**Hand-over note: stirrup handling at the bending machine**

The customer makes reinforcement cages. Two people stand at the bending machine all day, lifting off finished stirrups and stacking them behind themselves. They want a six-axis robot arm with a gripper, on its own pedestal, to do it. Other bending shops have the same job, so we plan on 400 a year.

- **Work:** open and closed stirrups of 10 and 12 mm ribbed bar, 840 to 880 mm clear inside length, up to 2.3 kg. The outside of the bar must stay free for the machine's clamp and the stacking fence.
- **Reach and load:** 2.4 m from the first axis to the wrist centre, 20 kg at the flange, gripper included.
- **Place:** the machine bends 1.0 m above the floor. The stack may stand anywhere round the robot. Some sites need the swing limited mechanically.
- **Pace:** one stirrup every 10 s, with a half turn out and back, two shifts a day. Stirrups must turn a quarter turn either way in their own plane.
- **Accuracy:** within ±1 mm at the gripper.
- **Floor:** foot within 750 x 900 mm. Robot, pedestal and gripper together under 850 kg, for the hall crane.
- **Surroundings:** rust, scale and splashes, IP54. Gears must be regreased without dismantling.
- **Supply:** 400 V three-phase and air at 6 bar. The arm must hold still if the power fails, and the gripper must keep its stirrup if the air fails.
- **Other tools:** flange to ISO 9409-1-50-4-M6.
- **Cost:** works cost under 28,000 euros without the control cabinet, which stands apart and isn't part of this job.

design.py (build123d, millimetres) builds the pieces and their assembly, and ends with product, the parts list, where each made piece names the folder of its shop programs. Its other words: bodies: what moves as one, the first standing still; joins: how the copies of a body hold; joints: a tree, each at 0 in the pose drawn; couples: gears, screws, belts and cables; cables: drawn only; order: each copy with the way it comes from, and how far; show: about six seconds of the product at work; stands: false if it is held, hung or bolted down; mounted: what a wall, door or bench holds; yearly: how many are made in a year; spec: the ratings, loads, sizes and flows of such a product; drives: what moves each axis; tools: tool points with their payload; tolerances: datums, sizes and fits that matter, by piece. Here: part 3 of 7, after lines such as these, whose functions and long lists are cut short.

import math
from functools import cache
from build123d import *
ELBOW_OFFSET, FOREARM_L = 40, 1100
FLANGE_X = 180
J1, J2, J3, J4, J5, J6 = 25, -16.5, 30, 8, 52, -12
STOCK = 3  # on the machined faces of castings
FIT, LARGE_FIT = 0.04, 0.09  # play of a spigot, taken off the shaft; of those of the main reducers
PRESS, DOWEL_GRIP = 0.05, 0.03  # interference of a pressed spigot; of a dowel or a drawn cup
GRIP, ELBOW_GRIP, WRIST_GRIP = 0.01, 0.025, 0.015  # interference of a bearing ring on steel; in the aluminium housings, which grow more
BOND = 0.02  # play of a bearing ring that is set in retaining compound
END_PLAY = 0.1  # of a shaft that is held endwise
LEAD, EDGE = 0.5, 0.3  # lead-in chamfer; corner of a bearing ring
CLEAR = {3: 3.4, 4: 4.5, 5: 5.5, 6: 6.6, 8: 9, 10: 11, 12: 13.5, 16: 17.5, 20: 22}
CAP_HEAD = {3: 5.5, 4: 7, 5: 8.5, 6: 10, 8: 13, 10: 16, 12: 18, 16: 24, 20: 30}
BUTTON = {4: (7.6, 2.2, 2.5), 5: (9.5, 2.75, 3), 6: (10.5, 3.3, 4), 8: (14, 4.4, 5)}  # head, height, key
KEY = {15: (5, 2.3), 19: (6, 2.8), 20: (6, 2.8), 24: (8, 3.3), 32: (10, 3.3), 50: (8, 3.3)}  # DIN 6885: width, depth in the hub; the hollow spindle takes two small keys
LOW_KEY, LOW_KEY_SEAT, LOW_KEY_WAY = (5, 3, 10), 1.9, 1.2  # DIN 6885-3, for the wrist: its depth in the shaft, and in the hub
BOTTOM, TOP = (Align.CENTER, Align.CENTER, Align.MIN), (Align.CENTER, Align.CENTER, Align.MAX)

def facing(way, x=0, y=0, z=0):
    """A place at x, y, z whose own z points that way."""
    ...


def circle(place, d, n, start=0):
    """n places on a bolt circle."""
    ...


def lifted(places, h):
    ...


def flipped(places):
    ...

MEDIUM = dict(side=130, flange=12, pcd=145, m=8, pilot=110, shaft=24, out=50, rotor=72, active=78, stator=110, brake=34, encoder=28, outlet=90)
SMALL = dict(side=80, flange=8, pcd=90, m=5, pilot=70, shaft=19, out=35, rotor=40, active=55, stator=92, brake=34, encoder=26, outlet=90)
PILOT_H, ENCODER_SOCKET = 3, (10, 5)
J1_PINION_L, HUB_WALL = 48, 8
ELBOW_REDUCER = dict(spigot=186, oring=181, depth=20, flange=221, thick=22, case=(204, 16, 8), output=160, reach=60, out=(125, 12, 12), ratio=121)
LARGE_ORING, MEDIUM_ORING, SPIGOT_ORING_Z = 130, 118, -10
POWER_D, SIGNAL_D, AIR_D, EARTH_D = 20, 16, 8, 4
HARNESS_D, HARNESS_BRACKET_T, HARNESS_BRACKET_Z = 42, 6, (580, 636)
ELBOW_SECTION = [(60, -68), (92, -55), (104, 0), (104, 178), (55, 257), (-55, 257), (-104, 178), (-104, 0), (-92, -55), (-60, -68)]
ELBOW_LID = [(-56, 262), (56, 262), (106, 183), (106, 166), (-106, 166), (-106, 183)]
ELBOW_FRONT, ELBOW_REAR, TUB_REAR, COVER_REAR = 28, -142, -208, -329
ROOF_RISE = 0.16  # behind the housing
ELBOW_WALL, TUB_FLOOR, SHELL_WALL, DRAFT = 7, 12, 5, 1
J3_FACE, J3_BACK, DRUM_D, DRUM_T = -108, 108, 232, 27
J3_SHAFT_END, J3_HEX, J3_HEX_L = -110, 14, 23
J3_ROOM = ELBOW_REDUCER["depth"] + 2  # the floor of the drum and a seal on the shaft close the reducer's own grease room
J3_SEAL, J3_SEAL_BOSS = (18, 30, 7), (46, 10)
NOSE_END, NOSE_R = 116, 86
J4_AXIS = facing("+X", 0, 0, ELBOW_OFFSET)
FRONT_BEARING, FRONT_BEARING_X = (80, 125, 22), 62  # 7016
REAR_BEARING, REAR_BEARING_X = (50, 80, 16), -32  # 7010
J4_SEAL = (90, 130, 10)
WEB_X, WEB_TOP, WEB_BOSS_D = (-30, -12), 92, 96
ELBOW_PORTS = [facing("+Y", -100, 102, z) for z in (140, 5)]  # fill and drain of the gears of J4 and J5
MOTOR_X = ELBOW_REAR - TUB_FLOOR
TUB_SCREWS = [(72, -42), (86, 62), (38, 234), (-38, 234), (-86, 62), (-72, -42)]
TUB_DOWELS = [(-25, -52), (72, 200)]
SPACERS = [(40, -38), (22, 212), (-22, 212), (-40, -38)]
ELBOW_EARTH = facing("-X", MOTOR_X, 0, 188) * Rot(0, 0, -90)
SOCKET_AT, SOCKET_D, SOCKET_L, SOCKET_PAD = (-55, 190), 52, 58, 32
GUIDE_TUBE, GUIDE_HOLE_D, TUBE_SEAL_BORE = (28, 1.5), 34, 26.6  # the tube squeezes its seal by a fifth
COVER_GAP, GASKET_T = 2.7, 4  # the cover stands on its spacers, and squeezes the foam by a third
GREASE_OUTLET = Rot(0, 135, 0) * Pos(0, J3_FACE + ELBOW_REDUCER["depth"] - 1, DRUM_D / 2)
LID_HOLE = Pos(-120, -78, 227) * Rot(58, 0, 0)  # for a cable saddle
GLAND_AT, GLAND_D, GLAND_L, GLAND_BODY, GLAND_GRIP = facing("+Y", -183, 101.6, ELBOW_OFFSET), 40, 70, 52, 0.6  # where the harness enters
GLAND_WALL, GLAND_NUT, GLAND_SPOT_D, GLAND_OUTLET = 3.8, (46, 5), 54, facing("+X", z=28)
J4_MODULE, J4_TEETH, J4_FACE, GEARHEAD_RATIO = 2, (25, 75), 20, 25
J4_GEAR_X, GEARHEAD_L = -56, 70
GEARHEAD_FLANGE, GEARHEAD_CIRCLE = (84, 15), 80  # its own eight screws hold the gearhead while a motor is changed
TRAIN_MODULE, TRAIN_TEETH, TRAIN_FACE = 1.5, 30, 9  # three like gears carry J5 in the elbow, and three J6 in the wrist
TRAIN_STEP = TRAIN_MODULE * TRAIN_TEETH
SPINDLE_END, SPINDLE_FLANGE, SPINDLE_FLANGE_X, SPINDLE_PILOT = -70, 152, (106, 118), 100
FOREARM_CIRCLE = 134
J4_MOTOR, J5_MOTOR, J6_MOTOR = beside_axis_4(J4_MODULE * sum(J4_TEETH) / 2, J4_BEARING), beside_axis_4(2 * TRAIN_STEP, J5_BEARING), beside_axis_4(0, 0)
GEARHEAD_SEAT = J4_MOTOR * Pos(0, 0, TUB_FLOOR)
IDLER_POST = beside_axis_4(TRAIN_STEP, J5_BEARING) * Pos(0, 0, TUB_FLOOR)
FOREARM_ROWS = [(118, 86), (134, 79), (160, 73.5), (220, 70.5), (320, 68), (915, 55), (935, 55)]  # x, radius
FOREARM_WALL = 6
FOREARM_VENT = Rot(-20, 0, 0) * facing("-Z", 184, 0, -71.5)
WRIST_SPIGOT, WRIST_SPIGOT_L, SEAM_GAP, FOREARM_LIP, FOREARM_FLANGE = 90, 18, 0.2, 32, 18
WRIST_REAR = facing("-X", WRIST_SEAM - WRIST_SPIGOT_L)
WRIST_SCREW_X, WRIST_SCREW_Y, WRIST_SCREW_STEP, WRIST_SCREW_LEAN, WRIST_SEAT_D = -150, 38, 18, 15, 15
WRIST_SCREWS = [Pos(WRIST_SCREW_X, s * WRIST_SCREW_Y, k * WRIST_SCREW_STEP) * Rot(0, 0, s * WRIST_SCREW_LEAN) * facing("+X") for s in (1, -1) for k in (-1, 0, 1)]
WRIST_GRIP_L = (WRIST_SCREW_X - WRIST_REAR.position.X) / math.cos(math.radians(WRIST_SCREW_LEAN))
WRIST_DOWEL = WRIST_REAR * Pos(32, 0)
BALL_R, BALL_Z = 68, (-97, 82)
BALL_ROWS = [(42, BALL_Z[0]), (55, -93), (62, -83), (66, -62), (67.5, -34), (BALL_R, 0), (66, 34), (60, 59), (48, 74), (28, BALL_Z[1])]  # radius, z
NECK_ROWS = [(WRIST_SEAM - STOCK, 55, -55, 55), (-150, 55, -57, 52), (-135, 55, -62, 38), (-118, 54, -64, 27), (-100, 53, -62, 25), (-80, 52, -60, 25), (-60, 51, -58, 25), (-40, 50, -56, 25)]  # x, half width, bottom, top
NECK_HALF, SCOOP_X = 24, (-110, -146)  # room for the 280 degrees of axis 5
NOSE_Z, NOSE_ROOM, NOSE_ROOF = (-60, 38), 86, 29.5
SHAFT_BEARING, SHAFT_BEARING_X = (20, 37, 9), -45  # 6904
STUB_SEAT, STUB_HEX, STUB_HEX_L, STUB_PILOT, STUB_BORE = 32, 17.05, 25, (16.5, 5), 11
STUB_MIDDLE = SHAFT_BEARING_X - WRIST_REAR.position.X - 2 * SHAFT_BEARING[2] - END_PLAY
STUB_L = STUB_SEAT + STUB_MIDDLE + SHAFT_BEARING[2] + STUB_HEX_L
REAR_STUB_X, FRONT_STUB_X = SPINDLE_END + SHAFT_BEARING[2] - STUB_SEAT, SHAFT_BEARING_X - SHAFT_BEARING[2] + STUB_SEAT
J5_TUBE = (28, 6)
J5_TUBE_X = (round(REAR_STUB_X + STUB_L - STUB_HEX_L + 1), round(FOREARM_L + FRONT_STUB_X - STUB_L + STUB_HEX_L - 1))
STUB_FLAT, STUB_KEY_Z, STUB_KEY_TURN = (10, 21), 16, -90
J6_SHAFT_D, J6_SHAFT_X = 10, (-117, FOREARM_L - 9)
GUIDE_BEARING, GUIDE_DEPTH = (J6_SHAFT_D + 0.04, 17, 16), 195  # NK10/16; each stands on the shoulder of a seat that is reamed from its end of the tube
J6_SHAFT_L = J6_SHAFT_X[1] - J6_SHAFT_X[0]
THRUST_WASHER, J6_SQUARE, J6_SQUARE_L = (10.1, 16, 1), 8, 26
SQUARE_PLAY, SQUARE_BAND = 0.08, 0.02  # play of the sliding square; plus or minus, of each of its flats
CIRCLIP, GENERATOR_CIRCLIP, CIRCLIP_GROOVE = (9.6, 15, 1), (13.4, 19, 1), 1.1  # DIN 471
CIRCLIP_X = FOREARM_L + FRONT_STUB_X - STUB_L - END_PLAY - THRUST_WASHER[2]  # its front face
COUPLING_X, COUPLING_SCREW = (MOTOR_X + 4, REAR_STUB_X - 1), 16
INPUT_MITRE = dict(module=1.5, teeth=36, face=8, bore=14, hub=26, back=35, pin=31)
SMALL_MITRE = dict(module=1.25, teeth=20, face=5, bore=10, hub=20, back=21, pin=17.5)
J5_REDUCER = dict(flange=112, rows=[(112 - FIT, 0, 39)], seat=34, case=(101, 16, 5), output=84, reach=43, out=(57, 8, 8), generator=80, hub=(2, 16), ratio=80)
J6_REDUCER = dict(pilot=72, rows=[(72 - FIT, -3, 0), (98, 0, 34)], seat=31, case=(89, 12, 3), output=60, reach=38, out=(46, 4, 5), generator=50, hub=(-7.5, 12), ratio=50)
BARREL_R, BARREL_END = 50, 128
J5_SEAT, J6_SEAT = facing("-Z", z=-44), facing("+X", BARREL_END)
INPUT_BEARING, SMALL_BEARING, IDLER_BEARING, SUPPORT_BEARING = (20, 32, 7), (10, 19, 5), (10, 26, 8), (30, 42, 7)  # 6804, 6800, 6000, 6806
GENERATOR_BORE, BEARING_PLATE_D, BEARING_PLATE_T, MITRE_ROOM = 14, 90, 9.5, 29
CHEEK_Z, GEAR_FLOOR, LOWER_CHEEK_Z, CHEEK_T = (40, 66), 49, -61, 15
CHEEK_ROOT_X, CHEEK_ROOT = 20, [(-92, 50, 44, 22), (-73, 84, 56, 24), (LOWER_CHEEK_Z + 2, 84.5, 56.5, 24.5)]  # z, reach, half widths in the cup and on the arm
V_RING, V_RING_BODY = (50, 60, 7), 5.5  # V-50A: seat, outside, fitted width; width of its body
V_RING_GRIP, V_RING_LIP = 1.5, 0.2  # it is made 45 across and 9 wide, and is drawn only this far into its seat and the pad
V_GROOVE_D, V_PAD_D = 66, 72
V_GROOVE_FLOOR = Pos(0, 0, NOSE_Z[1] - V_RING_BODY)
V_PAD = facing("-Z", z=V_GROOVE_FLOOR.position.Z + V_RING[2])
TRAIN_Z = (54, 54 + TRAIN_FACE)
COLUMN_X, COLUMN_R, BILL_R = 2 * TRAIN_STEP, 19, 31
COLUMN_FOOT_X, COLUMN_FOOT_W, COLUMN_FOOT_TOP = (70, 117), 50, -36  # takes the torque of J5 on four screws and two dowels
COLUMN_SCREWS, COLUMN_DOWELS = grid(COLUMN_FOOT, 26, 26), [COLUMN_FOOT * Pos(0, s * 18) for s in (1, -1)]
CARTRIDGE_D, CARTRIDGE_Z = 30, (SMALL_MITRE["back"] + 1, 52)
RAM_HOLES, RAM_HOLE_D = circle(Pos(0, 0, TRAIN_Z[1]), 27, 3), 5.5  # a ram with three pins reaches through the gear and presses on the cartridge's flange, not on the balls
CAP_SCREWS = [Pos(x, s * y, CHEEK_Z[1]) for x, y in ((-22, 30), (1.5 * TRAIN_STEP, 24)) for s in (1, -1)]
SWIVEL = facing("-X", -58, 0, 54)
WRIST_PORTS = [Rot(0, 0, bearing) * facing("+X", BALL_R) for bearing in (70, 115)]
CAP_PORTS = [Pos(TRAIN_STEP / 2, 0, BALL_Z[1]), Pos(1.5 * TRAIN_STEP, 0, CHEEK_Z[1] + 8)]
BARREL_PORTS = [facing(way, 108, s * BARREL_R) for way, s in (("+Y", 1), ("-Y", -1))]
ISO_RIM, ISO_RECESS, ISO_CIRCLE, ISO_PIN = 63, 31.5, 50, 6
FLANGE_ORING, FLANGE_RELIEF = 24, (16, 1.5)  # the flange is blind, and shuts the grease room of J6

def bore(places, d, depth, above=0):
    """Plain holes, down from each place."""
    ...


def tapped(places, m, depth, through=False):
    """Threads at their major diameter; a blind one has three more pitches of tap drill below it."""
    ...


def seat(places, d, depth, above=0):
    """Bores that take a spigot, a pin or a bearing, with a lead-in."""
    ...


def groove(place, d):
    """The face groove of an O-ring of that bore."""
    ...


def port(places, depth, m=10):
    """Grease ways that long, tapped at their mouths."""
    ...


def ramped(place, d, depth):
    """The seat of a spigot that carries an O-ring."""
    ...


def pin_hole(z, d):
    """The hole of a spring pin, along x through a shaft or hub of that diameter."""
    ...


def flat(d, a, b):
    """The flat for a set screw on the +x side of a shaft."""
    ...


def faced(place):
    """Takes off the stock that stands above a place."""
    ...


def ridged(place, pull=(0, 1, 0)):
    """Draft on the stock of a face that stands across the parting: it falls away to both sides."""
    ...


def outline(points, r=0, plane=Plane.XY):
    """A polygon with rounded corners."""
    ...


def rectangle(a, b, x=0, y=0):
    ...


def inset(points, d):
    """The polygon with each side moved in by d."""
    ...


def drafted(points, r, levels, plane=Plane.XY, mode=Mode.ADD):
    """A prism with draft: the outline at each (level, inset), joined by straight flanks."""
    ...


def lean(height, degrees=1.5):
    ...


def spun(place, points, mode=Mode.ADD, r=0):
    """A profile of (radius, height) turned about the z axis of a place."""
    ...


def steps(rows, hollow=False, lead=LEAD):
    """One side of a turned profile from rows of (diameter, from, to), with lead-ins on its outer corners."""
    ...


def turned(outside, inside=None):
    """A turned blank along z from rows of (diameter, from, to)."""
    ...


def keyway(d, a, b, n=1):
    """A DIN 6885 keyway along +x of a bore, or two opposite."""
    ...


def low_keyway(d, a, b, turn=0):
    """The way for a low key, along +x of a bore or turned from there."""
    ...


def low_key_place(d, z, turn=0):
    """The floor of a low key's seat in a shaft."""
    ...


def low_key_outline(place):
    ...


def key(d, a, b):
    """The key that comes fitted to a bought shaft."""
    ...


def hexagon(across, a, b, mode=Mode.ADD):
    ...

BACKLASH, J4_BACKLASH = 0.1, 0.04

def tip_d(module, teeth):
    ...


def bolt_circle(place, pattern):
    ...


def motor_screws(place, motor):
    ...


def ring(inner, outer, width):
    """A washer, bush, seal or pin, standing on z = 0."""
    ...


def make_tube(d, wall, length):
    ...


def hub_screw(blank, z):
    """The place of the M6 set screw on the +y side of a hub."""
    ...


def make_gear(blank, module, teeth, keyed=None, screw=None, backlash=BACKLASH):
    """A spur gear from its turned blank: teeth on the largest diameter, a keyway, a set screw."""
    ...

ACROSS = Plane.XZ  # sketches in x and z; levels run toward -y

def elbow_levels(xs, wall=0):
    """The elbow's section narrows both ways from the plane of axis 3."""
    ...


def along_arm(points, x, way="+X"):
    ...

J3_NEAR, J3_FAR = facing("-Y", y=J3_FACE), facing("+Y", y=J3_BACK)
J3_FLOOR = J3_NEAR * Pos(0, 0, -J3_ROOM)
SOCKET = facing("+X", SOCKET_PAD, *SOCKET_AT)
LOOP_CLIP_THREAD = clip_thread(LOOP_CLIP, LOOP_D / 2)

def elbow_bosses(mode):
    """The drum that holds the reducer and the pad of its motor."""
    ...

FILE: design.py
@cache
def elbow_body():
    with BuildPart() as part:
        rear = ELBOW_REAR - STOCK
        drafted(ELBOW_SECTION, 14, elbow_levels([rear, 0, ELBOW_FRONT - 5]) + [(ELBOW_FRONT, 5)], Plane.YZ)
        drafted(ELBOW_LID, 4, [(rear, 1.5), (0, -1), (ELBOW_FRONT - 3, -0.5), (ELBOW_FRONT + 1, 3)], Plane.YZ)
        with BuildSketch(Plane.XY.offset(ELBOW_OFFSET)):
            with BuildLine():
                Polyline((NOSE_END + STOCK, NOSE_R), (NOSE_END + STOCK, 0), (0, 0), (0, 103), (ELBOW_FRONT, 102))
                ThreePointArc((ELBOW_FRONT, 102), (70, 92), (NOSE_END + STOCK, NOSE_R))
            make_face()
        revolve(axis=Axis((0, 0, ELBOW_OFFSET), (1, 0, 0)))
        elbow_bosses(Mode.ADD)
        for face in (J3_NEAR, J3_FAR):
            ridged(face * Pos(0, 0, STOCK + 1), (1, 0, 0))
        spun(J3_NEAR, [(0, -DRUM_T), (DRUM_D / 2, -DRUM_T), (62, -DRUM_T - 34), (0, -DRUM_T - 34)])
        spun(SOCKET, [(0, STOCK), (SOCKET_D / 2 + 2, STOCK), (SOCKET_D / 2 + 5, -8), (0, -8)])
    return part.part


@cache
def elbow_core():
    with BuildPart() as part:
        rear, front = ELBOW_REAR - STOCK, ELBOW_FRONT - 9
        drafted(ELBOW_SECTION, 9, [(rear - 30, ELBOW_WALL + 3.5)] + elbow_levels([rear, 0, front - 4], ELBOW_WALL) + [(front, ELBOW_WALL + 4)], Plane.YZ)
        with Locations((WEB_X[0], 0, WEB_TOP)):
            Box(WEB_X[1] - WEB_X[0], 240, 200, align=(Align.MIN, Align.CENTER, Align.MAX), mode=Mode.SUBTRACT)
        boss = WEB_BOSS_D / 2
        spun(J4_AXIS, [(0, REAR_BEARING_X - STOCK), (boss - 2, REAR_BEARING_X - STOCK), (boss, WEB_X[0]), (0, WEB_X[0])], Mode.SUBTRACT)
        elbow_bosses(Mode.SUBTRACT)
        boss, height = J3_SEAL_BOSS[0] / 2, J3_SEAL_BOSS[1]
        spun(J3_NEAR * Pos(0, 0, -DRUM_T), [(0, 0), (boss, 0), (boss - 3, -height), (0, -height)], Mode.SUBTRACT)
        for place in [*ELBOW_PORTS, LOOP_CLIP_THREAD]:
            spun(place, [(0, 0), (14, 0), (10, -13), (0, -13)], Mode.SUBTRACT)
        for y, z in TUB_SCREWS + TUB_DOWELS:
            out = Vector(y, (z - 90) * 0.4).normalized() * 14
            with BuildSketch(Plane.YZ.offset(rear)) as rib:
                SlotCenterPoint((y + out.X / 2, z + out.Y / 2), (y, z), 20)
            extrude(rib.sketch, 40, mode=Mode.SUBTRACT)
        spun(SOCKET, [(0, 0), (26, 0), (26, -22), (0, -22)], Mode.SUBTRACT)
        nose = FRONT_BEARING[1] / 2
        spun(J4_AXIS, [(0, WEB_X[0] - 10), (33, WEB_X[0] - 10), (33, 10), (nose - 5, 10), (nose - 5, SPINDLE_FLANGE_X[0] - 6), (nose + 11, SPINDLE_FLANGE_X[0] - 6), (nose + 12, NOSE_END + STOCK), (nose + 11, NOSE_END + 30), (0, NOSE_END + 30)])
    return part.part


def make_elbow_housing():
    with BuildPart() as part:
        add(elbow_body())
        add(elbow_core(), mode=Mode.SUBTRACT)
        faced(facing("-X", ELBOW_REAR))
        faced(facing("+X", NOSE_END))
        faced(J3_NEAR)
        faced(J3_FAR)
        tapped(along_arm(TUB_SCREWS, ELBOW_REAR, "-X"), 8, 20)
        seat(along_arm(TUB_DOWELS, ELBOW_REAR, "-X"), 8 - DOWEL_GRIP, 12)
        rear = facing("-X", REAR_BEARING_X, 0, ELBOW_OFFSET)
        bore([rear], WEB_BOSS_D + 4, 0, STOCK)
        seat([rear], REAR_BEARING[1] - ELBOW_GRIP, REAR_BEARING[2])
        mouth = SPINDLE_FLANGE_X[0] - 10
        bore([J4_AXIS * Pos(0, 0, NOSE_END)], SPINDLE_FLANGE + 4, NOSE_END - mouth)
        seat([J4_AXIS * Pos(0, 0, mouth)], J4_SEAL[1], J4_SEAL[2])
        seat([J4_AXIS * Pos(0, 0, mouth - J4_SEAL[2])], FRONT_BEARING[1] - ELBOW_GRIP, mouth - J4_SEAL[2] - FRONT_BEARING_X)
        bore([SOCKET], SOCKET_D + 8, 0, STOCK)
        tapped([SOCKET], 36, 23, through=True)
        ramped(J3_NEAR, ELBOW_REDUCER["spigot"], J3_ROOM)
        seat([J3_FLOOR], J3_SEAL[1], J3_SEAL[2] + 1)
        bore([J3_FLOOR], J3_SEAL[0] + 4, DRUM_T + J3_SEAL_BOSS[1] - J3_ROOM + 1)
        tapped(bolt_circle(J3_NEAR, ELBOW_REDUCER["case"]), 8, 20)
        seat([J3_FAR], MEDIUM["pilot"], PILOT_H + 1)
        bore([J3_FAR], 44, 65)
        groove(J3_FAR, MEDIUM_ORING)
        tapped(motor_screws(J3_FAR, MEDIUM), 8, 16)
        tapped([LID_HOLE], 5, 5)
        tapped([LOOP_CLIP_THREAD], 8, 14, through=True)
        tapped(lifted(ELBOW_PORTS, 1), 10, 15, through=True)
        tapped([GREASE_OUTLET], 10, (DRUM_D - ELBOW_REDUCER["spigot"]) / 2 + 1, through=True)
    return part.part


def make_j3_input():
    with BuildPart() as part:
        turned([(50, 1 - ELBOW_REDUCER["depth"], 4), (60, 4, 14), (50, 14, 40)])
        hexagon(J3_HEX + FIT, -ELBOW_REDUCER["depth"], 4, Mode.SUBTRACT)
    return part.part


J3_SHAFT_L = J3_BACK - J3_SHAFT_END
J3_SHAFT = [(MEDIUM["shaft"] + 2 * HUB_WALL, 16, 62), (J3_SEAL[0], 62, J3_SHAFT_L)], [(MEDIUM["shaft"], 16, MEDIUM["out"] + 2), (0, MEDIUM["out"] + 2, J3_SHAFT_L)]


def hex_end(across, a, b):
    with BuildSketch(Plane.XY.offset(a)) as flats:
        Circle(across)
        RegularPolygon(across / 2, 6, major_radius=False, rotation=30, mode=Mode.SUBTRACT)
    extrude(flats.sketch, b - a, mode=Mode.SUBTRACT)


def make_j3_shaft():
    with BuildPart() as part:
        turned(*J3_SHAFT)
        keyway(MEDIUM["shaft"], 16, MEDIUM["out"] - 2)
        hex_end(J3_HEX, J3_SHAFT_L - J3_HEX_L, J3_SHAFT_L)
        tapped([hub_screw(J3_SHAFT, 32)], 6, HUB_WALL + 1, through=True)
    return part.part


def tail_outline(x, wall=0, fall=0):
    """The elbow's section behind the housing, where it widens again and the roof rises."""
    rise = (ELBOW_REAR - x) * ROOF_RISE
    points = [(y + math.copysign(fall * 0.55, y), z + rise - fall) if z > 250 else (y, z + rise * (z > 0)) for y, z in ELBOW_SECTION]
    return inset(points, wall + lean(ELBOW_REAR, DRAFT) + (x - ELBOW_REAR) * lean(1, DRAFT))


def tail(rows, wall=0):
    """A length of the tail from rows of (x, fall of the roof, inset)."""
    loft([outline(tail_outline(x, wall + edge, fall), 14 - wall, Plane.YZ.offset(x)) for x, fall, edge in rows], ruled=True)


@cache
def motor_plate_body():
    with BuildPart() as part:
        tail([(TUB_REAR - STOCK, 0, 0), (ELBOW_REAR + STOCK, 0, 0)])
    return part.part


@cache
def motor_plate_core():
    with BuildPart() as part:
        tail([(TUB_REAR - 30, 0, 6), (TUB_REAR - STOCK, 0, 0), (MOTOR_X - 5, 0, 0), (MOTOR_X - 2, 0, 2)], SHELL_WALL)
    return part.part


def motor_plate_floor():
    return tail_outline(MOTOR_X, SHELL_WALL + 2.5)


POST_PILOT = (12, 2.5)
POST_THREAD = IDLER_POST * Pos(0, 0, -POST_PILOT[1] - 0.5)


def gearhead_screws(place):
    return circle(place, GEARHEAD_CIRCLE, 8, 22.5)


GLAND_INSIDE = GLAND_AT * Pos(0, 0, -GLAND_WALL) * Rot(180, 0, 0)


def make_motor_plate():
    with BuildPart() as part:
        add(motor_plate_body())
        add(motor_plate_core(), mode=Mode.SUBTRACT)
        faced(facing("+X", ELBOW_REAR))
        faced(facing("-X", TUB_REAR))
        extrude(outline(motor_plate_floor(), 11, Plane.YZ.offset(MOTOR_X)), -4, mode=Mode.SUBTRACT)
        motors = flipped([J4_MOTOR, J5_MOTOR, J6_MOTOR])
        seat([*motors, GEARHEAD_SEAT], SMALL["pilot"], TUB_FLOOR)
        tapped([place for motor in motors for place in motor_screws(motor, SMALL)], 5, TUB_FLOOR, through=True)
        tapped(gearhead_screws(GEARHEAD_SEAT), 5, TUB_FLOOR, through=True)
        seat([IDLER_POST], POST_PILOT[0], POST_PILOT[1] + 0.5)
        tapped([POST_THREAD], 6, TUB_FLOOR - POST_PILOT[1] - 0.5, through=True)
        tapped([*along_arm(SPACERS, MOTOR_X, "-X"), ELBOW_EARTH], 6, TUB_FLOOR, through=True)
        bore(along_arm(TUB_SCREWS, MOTOR_X, "-X"), CLEAR[8], TUB_FLOOR)
        seat(along_arm(TUB_DOWELS, ELBOW_REAR), 8, TUB_FLOOR)
        seat(along_arm([SOCKET_AT], ELBOW_REAR), GUIDE_HOLE_D, TUB_FLOOR)
        bore([GLAND_AT], GLAND_D + 0.5, GLAND_WALL)
        bore([GLAND_AT, GLAND_INSIDE], GLAND_SPOT_D, 0, 5)
    return part.part


GLAND_WAYS = [Pos(0, -SIGNAL_D / 2), Pos(0, POWER_D / 2)]
GLAND_STUB = GLAND_WALL + GLAND_NUT[1] + 0.5


def make_harness_gland():
    """The end fitting of the conduit; the leads of the J3 motor and the air hose part from the harness inside it, and leave by its side."""
    with BuildPart() as part:
        turned([(GLAND_D, -GLAND_STUB, 0), (GLAND_BODY, 0, GLAND_L)])
        spun(GLAND_OUTLET, rectangle(15, 40, 7.5, 20))
        bore([Pos(0, 0, GLAND_L)], POWER_D + SIGNAL_D, GLAND_L + GLAND_STUB)
        bore([Pos(0, 0, GLAND_L)], HARNESS_D, 20)
        bore([GLAND_OUTLET], 22, 0, 40)
    return part.part


COVER_CREST = COVER_REAR + 34

def cover_rows(wall):
    return [(COVER_CREST, 0, 0), (COVER_REAR + 5 + wall, 22, 5.5), (COVER_REAR + wall, 26, 9.5)]


@cache
def rear_cover_body():
    with BuildPart() as part:
        tail([(TUB_REAR - COVER_GAP + STOCK, 0, 0), *cover_rows(0)])
    return part.part


@cache
def rear_cover_core():
    with BuildPart() as part:
        tail([(TUB_REAR + 30, 0, 0), *cover_rows(SHELL_WALL)], SHELL_WALL)
    return part.part


def make_rear_cover():
    with BuildPart() as part:
        add(rear_cover_body())
        add(rear_cover_core(), mode=Mode.SUBTRACT)
        faced(facing("+X", TUB_REAR - COVER_GAP))
        bore(along_arm(SPACERS, COVER_REAR, "-X"), CLEAR[6], SHELL_WALL)
    return part.part


def make_cover_gasket():
    with BuildPart() as part:
        extrude(outline(tail_outline(TUB_REAR, 0.5), 13.5), GASKET_T)
        extrude(outline(tail_outline(TUB_REAR, SHELL_WALL + 0.5), 8.5), GASKET_T, mode=Mode.SUBTRACT)
    return part.part


CONDUIT_SOCKET = [(36, -20, -4), (33.5, -4, 0), (SOCKET_D, 0, SOCKET_L)], [(GUIDE_TUBE[0] + 0.1, -20, -4), (GUIDE_TUBE[0] - 2, -4, SOCKET_L - 32), (40, SOCKET_L - 32, SOCKET_L)]
SOCKET_SCREW = facing("+Y", 0, SOCKET_D / 2, SOCKET_L - 14)


def make_conduit_socket():
    with BuildPart() as part:
        turned(*CONDUIT_SOCKET)
        tapped([SOCKET_SCREW], 6, 7, through=True)
    return part.part


def make_guide_tube():
    return make_tube(*GUIDE_TUBE, SOCKET_PAD - 4 - MOTOR_X + 2)


BRANCH_L, BRANCH_DIP = 200, 8
BRANCH_MOUTH = Rot(0, BRANCH_DIP, 0) * Pos(-14, -10, BRANCH_L - 32) * Rot(0, 42, 0) * Rot(28, 0, 0)


def make_conduit_branch():
    """The stiff first length of the conduit, with the branch by which the air hose joins it."""
    dip = Rot(0, BRANCH_DIP, 0)
    with BuildPart() as part:
        turned([(39.9, -31, 0), (58, 0, 8)])
        spun(dip, [(0, 5), (26, 5), (26, 62), (28, 64), (28, 72), (26, 74), (26, BRANCH_L - 30), (28.5, BRANCH_L - 27), (28.5, BRANCH_L), (0, BRANCH_L)])
        spun(BRANCH_MOUTH, [(0, 0), (15, 0), (15, 48), (0, 48)])
        bore([Pos(0, 0, 14)], 26, 46)
        bore([dip * Pos(0, 0, BRANCH_L - 6)], 34, BRANCH_L - 16)
        bore([BRANCH_MOUTH * Pos(0, 0, 48)], 23, 48)
    return part.part


# ================================================================ axis 4 and the drives of the wrist
def make_gearhead():
    with BuildPart() as part:
        extrude(outline(rectangle(GEARHEAD_FLANGE[0], GEARHEAD_FLANGE[0]), 14), GEARHEAD_FLANGE[1])
        turned([(SMALL["pilot"] - FIT, -4, 0), (68, 0, GEARHEAD_L)])
        bore([Pos(0, 0, 32)], 34, 37)
        bore([Pos(0, 0, GEARHEAD_L)], 54.1, GEARHEAD_L - 41)
        bore([Pos(0, 0, 42)], 20.1, 11)
        bore(gearhead_screws(Pos(0, 0, GEARHEAD_FLANGE[1])), CLEAR[5], GEARHEAD_FLANGE[1])
    return part.part


def make_gearhead_input():
    with BuildPart() as part:
        turned([(32, -2, 31.8), (20, 31.8, 41)], [(SMALL["shaft"], -2, SMALL["out"] - TUB_FLOOR), (0, SMALL["out"] - TUB_FLOOR, 41)])
        keyway(SMALL["shaft"], -2, SMALL["out"] - TUB_FLOOR)
    return part.part


def make_gearhead_output():
    with BuildPart() as part:
        turned([(54, 41.2, GEARHEAD_L), (20, GEARHEAD_L, GEARHEAD_L + 37)])
        key(20, GEARHEAD_L + 3, GEARHEAD_L + 34)
    return part.part


J4_PINION = [(20 + 2 * HUB_WALL, 0, 14), (tip_d(J4_MODULE, J4_TEETH[0]), 14, 35)], [(20, 0, 35)]
J4_GEAR = [(tip_d(J4_MODULE, J4_TEETH[1]), 0, J4_FACE), (59, J4_FACE, REAR_BEARING_X - J4_GEAR_X)], [(REAR_BEARING[0], 0, REAR_BEARING_X - J4_GEAR_X)]
TRAIN_TIP = tip_d(TRAIN_MODULE, TRAIN_TEETH)
J5_PINION_L = REAR_STUB_X + TRAIN_FACE - COUPLING_X[0]
J5_PINION = [(SMALL["shaft"] + 2 * HUB_WALL, 0, J5_PINION_L - TRAIN_FACE), (TRAIN_TIP, J5_PINION_L - TRAIN_FACE, J5_PINION_L)], [(SMALL["shaft"], 0, 32), (26, 32, J5_PINION_L)]
J5_GEAR = [(TRAIN_TIP, 0, TRAIN_FACE), (20 + 2 * HUB_WALL, TRAIN_FACE, 22), (25, 22, SPINDLE_END - REAR_STUB_X)], [(20, 0, SPINDLE_END - REAR_STUB_X)]
POST_SHOULDER = REAR_STUB_X + 1 - ELBOW_REAR
POST_L = POST_SHOULDER + IDLER_BEARING[2] + END_PLAY
POST = [(POST_PILOT[0] - FIT, -POST_PILOT[1], 0), (24, 0, POST_SHOULDER - 4), (14, POST_SHOULDER - 4, POST_SHOULDER), (IDLER_BEARING[0] - GRIP, POST_SHOULDER, POST_L)], [(CLEAR[6], -POST_PILOT[1], POST_L)]
COUPLING_L = COUPLING_X[1] - COUPLING_X[0]
COUPLING = [(SMALL["shaft"] + 2 * HUB_WALL, 0, 36), (20, 36, COUPLING_L)], [(SMALL["shaft"], 0, 32), (J6_SQUARE + 0.5, 32, COUPLING_L)]
SEAL_X = FRONT_BEARING_X + FRONT_BEARING[2]
SPINDLE_THREAD = (SPINDLE_END, J4_GEAR_X - 1.5)  # M50 x 1.5
SPINDLE = ([(REAR_BEARING[0] - GRIP, *SPINDLE_THREAD), (47.6, SPINDLE_THREAD[1], J4_GEAR_X + 1.5), (REAR_BEARING[0] - GRIP, J4_GEAR_X + 1.5, REAR_BEARING_X), (REAR_BEARING[0] + GRIP, REAR_BEARING_X, 12), (66, 12, FRONT_BEARING_X - 1), (FRONT_BEARING[0] + GRIP, FRONT_BEARING_X - 1, SEAL_X), (J4_SEAL[0], SEAL_X, SPINDLE_FLANGE_X[0]), (SPINDLE_FLANGE, *SPINDLE_FLANGE_X), (SPINDLE_PILOT - LARGE_FIT, SPINDLE_FLANGE_X[1], SPINDLE_FLANGE_X[1] + 5)],
           [(SHAFT_BEARING[1] - GRIP, SPINDLE_END, SPINDLE_END + SHAFT_BEARING[2]), (33, SPINDLE_END + SHAFT_BEARING[2], REAR_STUB_X + STUB_SEAT + STUB_MIDDLE), (SHAFT_BEARING[1] - GRIP, REAR_STUB_X + STUB_SEAT + STUB_MIDDLE, 70), (56, 70, SPINDLE_FLANGE_X[1] + 5)])
SPINDLE_KEY = (J4_GEAR_X + 3, REAR_BEARING_X - 1, 4)  # from, to, depth
STUB = [(20 - GRIP, 0, STUB_SEAT - SHAFT_BEARING[2]), (20 + GRIP, STUB_SEAT - SHAFT_BEARING[2], STUB_SEAT), (24, STUB_SEAT, STUB_SEAT + STUB_MIDDLE), (20 + GRIP, STUB_SEAT + STUB_MIDDLE, STUB_L - STUB_PILOT[1]), (STUB_PILOT[0], STUB_L - STUB_PILOT[1], STUB_L)], [(14 - DOWEL_GRIP, 0, 10), (STUB_BORE, 10, STUB_L)]


def make_j4_pinion():
    return make_gear(J4_PINION, J4_MODULE, J4_TEETH[0], J4_PINION[1][0], 7, J4_BACKLASH)


def make_j4_gear():
    return make_gear(J4_GEAR, J4_MODULE, J4_TEETH[1], (*J4_GEAR[1][0], 2), backlash=J4_BACKLASH)


def make_j5_pinion():
    return make_gear(J5_PINION, TRAIN_MODULE, TRAIN_TEETH, J5_PINION[1][0], 20)


def make_j5_gear():
    with BuildPart() as part:
        add(make_gear(J5_GEAR, TRAIN_MODULE, TRAIN_TEETH, screw=STUB_KEY_Z))
        low_keyway(*J5_GEAR[1][0])
    return part.part


def make_idler_post():
    with BuildPart() as part:
        turned(*POST)
    return part.part


def make_coupling():
    with BuildPart() as part:
        turned(*COUPLING)
        keyway(SMALL["shaft"], 0, 28.5)
        extrude(outline(rectangle(J6_SQUARE, J6_SQUARE), plane=Plane.XY.offset(COUPLING_L)), -COUPLING_L, mode=Mode.SUBTRACT)
        tapped([hub_screw(COUPLING, COUPLING_SCREW)], 6, HUB_WALL + 1, through=True)
    return part.part


def key_seat(turn=0):
    a, b, depth = SPINDLE_KEY
    with BuildSketch(Plane.YZ.rotated((0, 0, turn)).offset(REAR_BEARING[0] / 2 - depth)) as sketch:
        with Locations((0, (a + b) / 2)):
            SlotOverall(b - a, KEY[50][0], rotation=90)
    return sketch.sketch


def make_spindle():
    with BuildPart() as part:
        turned(*SPINDLE)
        for turn in (0, 180):
            extrude(key_seat(turn), 10, mode=Mode.SUBTRACT)
        bore(circle(Pos(0, 0, SPINDLE_FLANGE_X[1]), FOREARM_CIRCLE, 8, 22.5), CLEAR[8], SPINDLE_FLANGE_X[1] - SPINDLE_FLANGE_X[0])
    return part.part


def make_spindle_key():
    with BuildPart() as part:
        extrude(key_seat(), 7)
    return part.part


def make_spindle_nut():
    with BuildPart() as part:
        turned([(70, 0, 11)], [(REAR_BEARING[0], 0, 11)])
        with PolarLocations(35, 4):
            Box(5, 6, 22, mode=Mode.SUBTRACT)
    return part.part


STUB_KEY = low_key_place(20, STUB_KEY_Z, STUB_KEY_TURN)


def make_stub_shaft():
    with BuildPart() as part:
        turned(*STUB)
        flat(20, *STUB_FLAT)
        extrude(low_key_outline(STUB_KEY), LOW_KEY[1], mode=Mode.SUBTRACT)
        hex_end(STUB_HEX - FIT, STUB_L - STUB_HEX_L, STUB_L)
    return part.part


J5_TUBE_L = J5_TUBE_X[1] - J5_TUBE_X[0]
J5_TUBE_ENDS = [facing("-Z"), Pos(0, 0, J5_TUBE_L)]


def make_j5_tube():
    with BuildPart() as part:
        add(make_tube(*J5_TUBE, J5_TUBE_L))
        seat(J5_TUBE_ENDS, GUIDE_BEARING[1] + BOND, GUIDE_DEPTH)
        hexagon(STUB_HEX, 0, STUB_HEX_L, Mode.SUBTRACT)
        hexagon(STUB_HEX, J5_TUBE_L - STUB_HEX_L, J5_TUBE_L, Mode.SUBTRACT)
    return part.part


J6_GROOVE = CIRCLIP[0], CIRCLIP_X - J6_SHAFT_X[0] - CIRCLIP_GROOVE, CIRCLIP_X - J6_SHAFT_X[0]
J6_PIN = FOREARM_L - SMALL_MITRE["pin"] - J6_SHAFT_X[0]


def make_circlip(size):
    with BuildPart() as part:
        add(ring(*size))
        Box(size[1], 2, size[2], align=(Align.MIN, Align.CENTER, Align.MIN), mode=Mode.SUBTRACT)
    return part.part


def make_j6_shaft():
    r = J6_SHAFT_D / 2
    with BuildPart() as part:
        rows = steps([(J6_SHAFT_D, 0, J6_GROOVE[1]), J6_GROOVE, (J6_SHAFT_D, J6_GROOVE[2], J6_SHAFT_L)], lead=EDGE)
        spun(Location(), [(0, 0), (r - LEAD, 0), (r, LEAD), *rows[2:], (0, J6_SHAFT_L)])
        with PolarLocations((J6_SQUARE - SQUARE_PLAY) / 2, 4):
            Box(r, J6_SHAFT_D, J6_SQUARE_L, align=(Align.MIN, Align.CENTER, Align.MIN), mode=Mode.SUBTRACT)
        pin_hole(J6_PIN, J6_SHAFT_D)
    return part.part


# ================================================================ forearm and wrist
FOREARM_ROOT, FOREARM_TIP = facing("-X", FOREARM_ROWS[0][0]), facing("+X", FOREARM_ROWS[-1][0])


@cache
def forearm_body():
    (a, root), (b, tip) = FOREARM_ROWS[0], FOREARM_ROWS[-1]
    with BuildPart() as part:
        with BuildSketch():
            with BuildLine():
                ThreePointArc(*FOREARM_ROWS[:3])
                ThreePointArc(*FOREARM_ROWS[2:5])
                Polyline(*FOREARM_ROWS[4:], (b + STOCK + 1, tip), (b + STOCK + 1, 0), (a - STOCK - 1, 0), (a - STOCK - 1, root), (a, root))
            make_face()
        revolve(axis=Axis.X)
        for end in (FOREARM_ROOT, FOREARM_TIP):
            ridged(end * Pos(0, 0, STOCK + 0.5), (0, 0, 1))
    return part.part


@cache
def forearm_core():
    a, b = FOREARM_ROWS[0][0], FOREARM_ROWS[-1][0]
    lip, mouth = b - WRIST_SPIGOT_L, WRIST_SPIGOT / 2 - STOCK
    back = lip - FOREARM_FLANGE
    wall = [(r - FOREARM_WALL, x) for x, r in FOREARM_ROWS[2:-2]]
    with BuildPart() as part:
        spun(facing("+X"), [(0, a - 50), (45, a - 50), (46, a - STOCK), (46, a + 24), *wall, (FOREARM_ROWS[-1][1] - FOREARM_WALL, back - 8), (mouth + 3, back), (FOREARM_LIP / 2 - STOCK, back), (FOREARM_LIP / 2 - STOCK, lip + STOCK), (mouth, lip + STOCK), (mouth, b + STOCK), (mouth - 1, b + 50), (0, b + 50)])
    return part.part


FLANGE_THREADS, FLANGE_DOWEL = [Pos(FOREARM_L, 0, 0) * place for place in lifted(WRIST_SCREWS, 1.5 - WRIST_GRIP_L)], Pos(FOREARM_L, 0, 0) * WRIST_DOWEL * Rot(180, 0, 0)


def make_forearm():
    with BuildPart() as part:
        add(forearm_body())
        add(forearm_core(), mode=Mode.SUBTRACT)
        faced(FOREARM_ROOT)
        faced(FOREARM_TIP)
        seat([FOREARM_ROOT], SPINDLE_PILOT, 6)
        tapped(circle(FOREARM_ROOT, FOREARM_CIRCLE, 8, 22.5), 8, 16)
        seat([FOREARM_TIP], WRIST_SPIGOT, WRIST_SPIGOT_L)
        bore([FOREARM_TIP], FOREARM_LIP, WRIST_SPIGOT_L + FOREARM_FLANGE + 1)
        tapped(FLANGE_THREADS, 8, FOREARM_FLANGE + 4, through=True)
        seat([FLANGE_DOWEL], 8, FOREARM_FLANGE + 1)
        tapped([FOREARM_VENT * Pos(0, 0, 1)], 6, FOREARM_WALL + 3, through=True)
    return part.part


def ball(low, high, draft=False):
    """A slice of the wrist's ball."""
    with BuildPart() as part:
        with BuildSketch(Plane.XZ):
            with BuildLine():
                Spline(*BALL_ROWS)
                Polyline(BALL_ROWS[-1], (0, BALL_Z[1]), (0, BALL_Z[0]), BALL_ROWS[0])
            make_face()
            with Locations((0, (low + high) / 2)):
                Rectangle(4 * BALL_R, high - low, mode=Mode.INTERSECT)
        revolve()
        if draft:
            ridged(Pos(0, 0, high - 0.1))
            ridged(facing("-Z", z=low + 0.1))
    return part.part


def neck_section(x, half, bottom, top):
    with BuildSketch(Plane.YZ.offset(x)) as sketch:
        with Locations((0, (bottom + top) / 2)):
            Ellipse(half, (top - bottom) / 2 - 0.01)
    return sketch.sketch


@cache
def wrist_body():
    with BuildPart() as part:
        loft([neck_section(*row) for row in NECK_ROWS])
        ridged(facing("-X", NECK_ROWS[0][0] + 0.1))
        for s in (1, -1):
            with BuildSketch() as scoop:
                Polygon(*[(x, s * y) for x, y in [(0, NECK_HALF), (0, 80), (SCOOP_X[1] - 22, 80), (SCOOP_X[0], NECK_HALF)][::s]], align=None)
                fillet(scoop.vertices().filter_by(lambda v: abs(v.X - SCOOP_X[0]) < 1), 20)
            extrude(scoop.sketch, 80, both=True, mode=Mode.SUBTRACT)
        add(ball(NOSE_Z[0] - STOCK, NOSE_Z[1] + STOCK, True))
        spun(WRIST_REAR, [(0, STOCK + 1), (WRIST_SPIGOT / 2 + 2, STOCK + 1), (WRIST_SPIGOT / 2 + 2, -WRIST_SPIGOT_L), (0, -WRIST_SPIGOT_L)])
        ridged(WRIST_REAR * Pos(0, 0, STOCK))
    return part.part


@cache
def wrist_core():
    r, step, roof = NOSE_ROOM / 2 - STOCK, J5_SEAT.position.Z - STOCK, NOSE_ROOF - STOCK
    with BuildPart() as part:
        spun(Location(), [(0, -90), (r + 11, -90), (r + 12, step), (r, step), (r, roof - 3), (r - 3, roof), (16, roof), (16, 62), (0, 62)])
        drive, end = SHAFT_BEARING[1] / 2 - STOCK, WRIST_REAR.position.X
        spun(facing("-X"), [(0, 0), (drive - 3, 0), (drive - 3, 2 - SHAFT_BEARING_X), (drive, 5 - SHAFT_BEARING_X), (drive, 25 - end), (0, 25 - end)])
    return part.part


def make_wrist_housing():
    with BuildPart() as part:
        add(wrist_body())
        add(wrist_core(), mode=Mode.SUBTRACT)
        top, bottom = Pos(0, 0, NOSE_Z[1]), facing("-Z", z=NOSE_Z[0])
        bore([top, bottom], 2 * BALL_R + 2, 0, 6)
        seat([top], SUPPORT_BEARING[1] - WRIST_GRIP, SUPPORT_BEARING[2])
        bore([top], SUPPORT_BEARING[1] - 4, 10)
        spun(V_GROOVE_FLOOR, [(V_GROOVE_D / 2, V_RING_BODY), (V_GROOVE_D / 2, 0), (V_RING[0] / 2, 0), (V_RING[0] / 2, V_RING_BODY - LEAD), (V_RING[0] / 2 - LEAD, V_RING_BODY)], Mode.SUBTRACT)
        seat([bottom], J5_REDUCER["flange"], J5_SEAT.position.Z - NOSE_Z[0])
        seat([J5_SEAT], BEARING_PLATE_D, BEARING_PLATE_T)
        bore([J5_SEAT], NOSE_ROOM, NOSE_ROOF - J5_SEAT.position.Z)
        tapped(bolt_circle(J5_SEAT, J5_REDUCER["case"]), 5, 13)
        faced(WRIST_REAR)
        spigot, length = (WRIST_SPIGOT - FIT) / 2, WRIST_SPIGOT_L + SEAM_GAP
        spun(WRIST_REAR, [(spigot - LEAD, 0), (70, 0), (70, -length), (spigot, -length), (spigot, -LEAD)], Mode.SUBTRACT)
        seat([WRIST_REAR], SHAFT_BEARING[1] + BOND, SHAFT_BEARING_X - WRIST_REAR.position.X)
        bore([WRIST_REAR], 31, -NOSE_ROOM / 2 + 6 - WRIST_REAR.position.X)
        bore(WRIST_SCREWS, WRIST_SEAT_D, 0, 45)
        bore(WRIST_SCREWS, CLEAR[8], WRIST_GRIP_L + 2)
        seat([WRIST_DOWEL], 8 - DOWEL_GRIP, 12)
        tapped(WRIST_PORTS, 8, BALL_R - NOSE_ROOM / 2 + 1, through=True)
    return part.part


def make_v_ring():
    """The lip is bent back by 2 as fitted; it leans outward, so that water from outside presses it on."""
    inner, outer, tip = (V_RING[0] - V_RING_GRIP) / 2, V_RING[1] / 2, V_RING[2] + V_RING_LIP
    with BuildPart() as part:
        spun(Location(), [(inner, 0), (outer - 1, 0), (outer, 3.5), (inner + 2, 4), (outer, tip - 1), (outer, tip), (inner, V_RING_BODY - LEAD)])
    return part.part


def v_ring_pad():
    with BuildPart() as part:
        with Locations(V_PAD):
            Cylinder(V_PAD_D / 2, 2 * STOCK + 2)
        ridged(V_PAD * Pos(0, 0, STOCK))
    return part.part


@cache
def tilting_body_casting():
    low, high = CHEEK_Z[0], CHEEK_Z[1] + STOCK + 1
    with BuildPart() as part:
        add(ball(low - 2, high))
        with BuildSketch(Plane.XY.offset(low - 2)):
            SlotCenterPoint((COLUMN_X / 2, 0), (COLUMN_X, 0), 2 * BILL_R)
        extrude(amount=high - low + 2)
        extrude(outline([(-80, low + lean(80)), (0, low), (80, low + lean(80)), (80, low - 5), (-80, low - 5)], plane=Plane.YZ.offset(-80)), 220, mode=Mode.SUBTRACT)
        add(v_ring_pad())
        with Locations((COLUMN_X, 0, COLUMN_FOOT_TOP - 2)):
            Cylinder(COLUMN_R, low + 4 - COLUMN_FOOT_TOP, align=BOTTOM)
        (a, b), half = COLUMN_FOOT_X, COLUMN_FOOT_W / 2
        drafted([(a, LOWER_CHEEK_Z - 8), (b, LOWER_CHEEK_Z - 8), (b, COLUMN_FOOT_TOP), (a, COLUMN_FOOT_TOP)], 3, [(-half, 0.5), (0, 0), (half, 0.5)], ACROSS)
        spun(facing("+X"), [(0, 78), (16, 78), (BARREL_R - 4, 102), (BARREL_R, 107), (BARREL_R, BARREL_END + STOCK + 1), (0, BARREL_END + STOCK + 1)])
        for place in (Pos(0, 0, CHEEK_Z[1]), facing("-Z", z=LOWER_CHEEK_Z), facing("+X", BARREL_END)):
            ridged(place * Pos(0, 0, STOCK))
    return part.part


TRAIN = [Pos(k * TRAIN_STEP, 0, GEAR_FLOOR) for k in range(3)]
TRAIN_ROOM = TRAIN_TIP + 3
J6_BEARING_X = COLUMN_X + SMALL_MITRE["back"] + 1
J6_PILOT_L = BARREL_END - J6_BEARING_X - INPUT_BEARING[2] - LEAD  # the pilot's bore goes on to the bearing, which lightens the barrel
J6_PILOT_FLOOR = J6_SEAT * Pos(0, 0, -J6_PILOT_L)


def make_tilting_body():
    with BuildPart() as part:
        add(tilting_body_casting())
        faced(Pos(0, 0, CHEEK_Z[1]))
        faced(facing("-Z", z=LOWER_CHEEK_Z))
        front = facing("+X", BARREL_END)
        faced(front)
        bore([V_PAD], V_PAD_D + 4, 0, STOCK + 1)
        bore(TRAIN, TRAIN_ROOM, 0, CHEEK_Z[1] - GEAR_FLOOR)
        seat(TRAIN[:1], CARTRIDGE_D, 12)
        seat(TRAIN[1:2], 10 - DOWEL_GRIP, 12)
        seat(TRAIN[2:], CARTRIDGE_D, GEAR_FLOOR - 4)
        tapped(CAP_SCREWS, 4, 10)
        tapped(COLUMN_SCREWS, 8, 16)
        seat(COLUMN_DOWELS, 6 - DOWEL_GRIP, 8)
        seat([front], J6_REDUCER["pilot"], J6_PILOT_L)
        seat([J6_PILOT_FLOOR], INPUT_BEARING[1] + BOND, J6_PILOT_FLOOR.position.X - J6_BEARING_X)
        bore([front], MITRE_ROOM, BARREL_END - COLUMN_X + 6)
        tapped(bolt_circle(J6_SEAT, J6_REDUCER["case"]), 3, 10)
        port(BARREL_PORTS, BARREL_R - MITRE_ROOM / 2 + 1, 6)
        bore([SWIVEL], 26, 0, 10)
        tapped([SWIVEL], 16, 14)
    return part.part


LOWER_SEAT = facing("-Z", z=BALL_Z[0] + BUTTON[8][1])
COLUMN_SEAT = 8
CUP_D, CUP_FLOOR = J5_REDUCER["flange"] + 3, Pos(0, 0, J5_SEAT.position.Z - J5_REDUCER["reach"] + 3)
OUTPUT_FLOOR = CUP_FLOOR * Pos(0, 0, -3)


@cache
def lower_cheek_casting():
    top, end = LOWER_CHEEK_Z + 2, COLUMN_FOOT_X[1] + 1
    with BuildPart() as part:
        add(ball(BALL_Z[0], top))
        drafted(rectangle(end - 40, COLUMN_FOOT_W + 2, end / 2 + 20), 8, [(LOWER_CHEEK_Z - CHEEK_T, 3), (LOWER_CHEEK_Z - CHEEK_T + 3, 0.4), (top, 0)])
        loft([outline([(CHEEK_ROOT_X, -wide), (x, -narrow), (x, narrow), (CHEEK_ROOT_X, wide)], 4, Plane.XY.offset(z)) for z, x, wide, narrow in CHEEK_ROOT], ruled=True)
    return part.part


def make_lower_cheek():
    with BuildPart() as part:
        add(lower_cheek_casting())
        faced(Pos(0, 0, LOWER_CHEEK_Z))
        bore([CUP_FLOOR], CUP_D, 0, 30)
        seat([CUP_FLOOR], J5_REDUCER["output"], 3)
        bore([OUTPUT_FLOOR], 16, 1)
        seat(flipped(COLUMN_DOWELS), 6, 9)
        for screws, head in ((bolt_circle(LOWER_SEAT, J5_REDUCER["out"]), BUTTON[8][0]), (lifted(COLUMN_SCREWS, COLUMN_SEAT), CAP_HEAD[8])):
            bore(screws, head + 1, 0, 12)
            bore(screws, CLEAR[8], COLUMN_SEAT)
    return part.part


CAP_SEAT = 4


@cache
def gear_cap_casting():
    with BuildPart() as part:
        add(ball(CHEEK_Z[1] - 2, BALL_Z[1]))
        spun(CAP_PORTS[1], [(0, 0), (6, 0), (9, -5), (0, -5)])
        drafted(rectangle(COLUMN_X + BILL_R, 2 * BILL_R, (COLUMN_X + BILL_R) / 2), BILL_R - 4, [(CHEEK_Z[1] - 2, 0), (CHEEK_Z[1] + 2, 0.2), (CHEEK_Z[1] + CAP_SEAT + 1, 2.5)])
    return part.part


def make_gear_cap():
    with BuildPart() as part:
        add(gear_cap_casting())
        faced(facing("-Z", z=CHEEK_Z[1]))
        bore(lifted(CAP_SCREWS, CAP_SEAT), 9, 0, 14)
        bore(lifted(CAP_SCREWS, CAP_SEAT), CLEAR[4], CAP_SEAT)
        for place in CAP_PORTS:
            tapped([place], 6, place.position.Z - CHEEK_Z[1], through=True)
    return part.part


CARTRIDGE = ([(CARTRIDGE_D + GRIP, CARTRIDGE_Z[0], NOSE_Z[1] + 1), (CARTRIDGE_D + PRESS, NOSE_Z[1] + 1, GEAR_FLOOR), (38, GEAR_FLOOR, CARTRIDGE_Z[1])],
             [(SMALL_BEARING[1] + BOND, CARTRIDGE_Z[0], CARTRIDGE_Z[0] + 5), (16, CARTRIDGE_Z[0] + 5, CARTRIDGE_Z[1] - 5), (SMALL_BEARING[1] + BOND, CARTRIDGE_Z[1] - 5, CARTRIDGE_Z[1])])
GEAR_SHAFT = [(10 - GRIP, 10, CARTRIDGE_Z[0]), (10 + GRIP, *CARTRIDGE_Z), (12.5, CARTRIDGE_Z[1], TRAIN_Z[0]), (TRAIN_TIP, *TRAIN_Z)], None
IDLER = [(TRAIN_TIP, *TRAIN_Z)], [(23, TRAIN_Z[0], TRAIN_Z[0] + 1), (IDLER_BEARING[1] - GRIP, TRAIN_Z[0] + 1, TRAIN_Z[1])]
OUTPUT_X = J6_SEAT.position.X + J6_REDUCER["reach"]
TOOL_FLANGE = [(69, OUTPUT_X - 3, OUTPUT_X + 6), (ISO_RIM - FIT, OUTPUT_X + 6, FLANGE_X)], [(J6_REDUCER["output"], OUTPUT_X - 3, OUTPUT_X), (FLANGE_RELIEF[0], OUTPUT_X, OUTPUT_X + FLANGE_RELIEF[1]), (0, OUTPUT_X + FLANGE_RELIEF[1], FLANGE_X - 6), (ISO_RECESS, FLANGE_X - 6, FLANGE_X)]
ISO_SCREWS, ISO_DOWEL = circle(Pos(0, 0, FLANGE_X), ISO_CIRCLE, 4, 45), Pos(-ISO_CIRCLE / 2, 0, FLANGE_X)
FLANGE_SCREWS = circle(Pos(0, 0, FLANGE_X - 6), J6_REDUCER["out"][0], 4, 22.5)


def make_cartridge():
    with BuildPart() as part:
        turned(*CARTRIDGE)
    return part.part


def make_gear_shaft():
    with BuildPart() as part:
        add(make_gear(GEAR_SHAFT, TRAIN_MODULE, TRAIN_TEETH))
        pin_hole(SMALL_MITRE["pin"], 10)
        bore(RAM_HOLES, RAM_HOLE_D, TRAIN_FACE)
    return part.part


def make_idler():
    return make_gear(IDLER, TRAIN_MODULE, TRAIN_TEETH)

def input_shaft(size, mitre, apex):
    """The rows of a wave generator's shaft in its reducer's frame; apex: how far behind the seat the cones of its mitre gear meet."""
    back, (a, b), pilot = mitre["back"] - apex, size["hub"], size["reach"] - SMALL_BEARING[2]
    collar = input_bearing(size) + INPUT_BEARING[2]
    return [(mitre["bore"] - GRIP, back - 11, back), (INPUT_BEARING[0] + GRIP, back, collar), (23, collar, a), (GENERATOR_BORE - GRIP, a, b + 3), (12.2, b + 3, pilot), (SMALL_BEARING[0] + GRIP, pilot, size["reach"] - 0.5)], None


def input_bearing(size):
    """Where the 6804 starts, in its reducer's frame."""
    return -INPUT_BEARING[2] if size is J5_REDUCER else J6_BEARING_X - BARREL_END


def input_groove(size):
    """The groove of the circlip behind the wave generator: diameter, from, to."""
    return GENERATOR_CIRCLIP[0], size["hub"][1], size["hub"][1] + CIRCLIP_GROOVE


def input_key(size):
    return low_key_place(GENERATOR_BORE, size["hub"][1] - 6)


J5_INPUT, J6_INPUT = (J5_REDUCER, INPUT_MITRE, -J5_SEAT.position.Z), (J6_REDUCER, SMALL_MITRE, BARREL_END - COLUMN_X)


def make_input_shaft(size, mitre, apex):
    with BuildPart() as part:
        turned(*input_shaft(size, mitre, apex))
        d, a, _ = input_groove(size)
        with Locations((0, 0, a)):
            add(ring(d, GENERATOR_BORE + 1, CIRCLIP_GROOVE), mode=Mode.SUBTRACT)
        extrude(low_key_outline(input_key(size)), LOW_KEY[1], mode=Mode.SUBTRACT)
        pin_hole(mitre["pin"] - apex, mitre["bore"])
    return part.part


def make_j5_input_shaft():
    return make_input_shaft(*J5_INPUT)


def make_j6_input_shaft():
    return make_input_shaft(*J6_INPUT)


BEARING_PLATE = [(BEARING_PLATE_D - FIT, -BEARING_PLATE_T, 0)], [(INPUT_BEARING[1] - 3, -BEARING_PLATE_T, -INPUT_BEARING[2]), (INPUT_BEARING[1] + BOND, -INPUT_BEARING[2], 0)]
PLATE_WAYS = circle(Location(), 60, 4, 45)  # let the grease through to the reducer


def make_bearing_plate():
    with BuildPart() as part:
        turned(*BEARING_PLATE)
        bore(PLATE_WAYS, 14, BEARING_PLATE_T)
    return part.part


def make_tool_flange():
    """ISO 9409-1-50-4-M6."""
    with BuildPart() as part:
        turned(*TOOL_FLANGE)
        groove(facing("-Z", z=OUTPUT_X), FLANGE_ORING)
        tapped(ISO_SCREWS, 6, FLANGE_X - OUTPUT_X, through=True)
        seat([ISO_DOWEL], ISO_PIN, FLANGE_X - OUTPUT_X)
        bore(FLANGE_SCREWS, 9.5, 0, 6)
        bore(FLANGE_SCREWS, CLEAR[5], FLANGE_X - 6 - OUTPUT_X)
    return part.part


SWIVEL_OUTLET, SWIVEL_NECK = Pos(0, 0, 28) * Rot(-J5, 0, 0), 18


def make_swivel_stud():
    with BuildPart() as part:
        turned([(16, -11, 0), (24, 0, 9), (47, 9, SWIVEL_NECK), (20, SWIVEL_NECK, 30)])
    return part.part
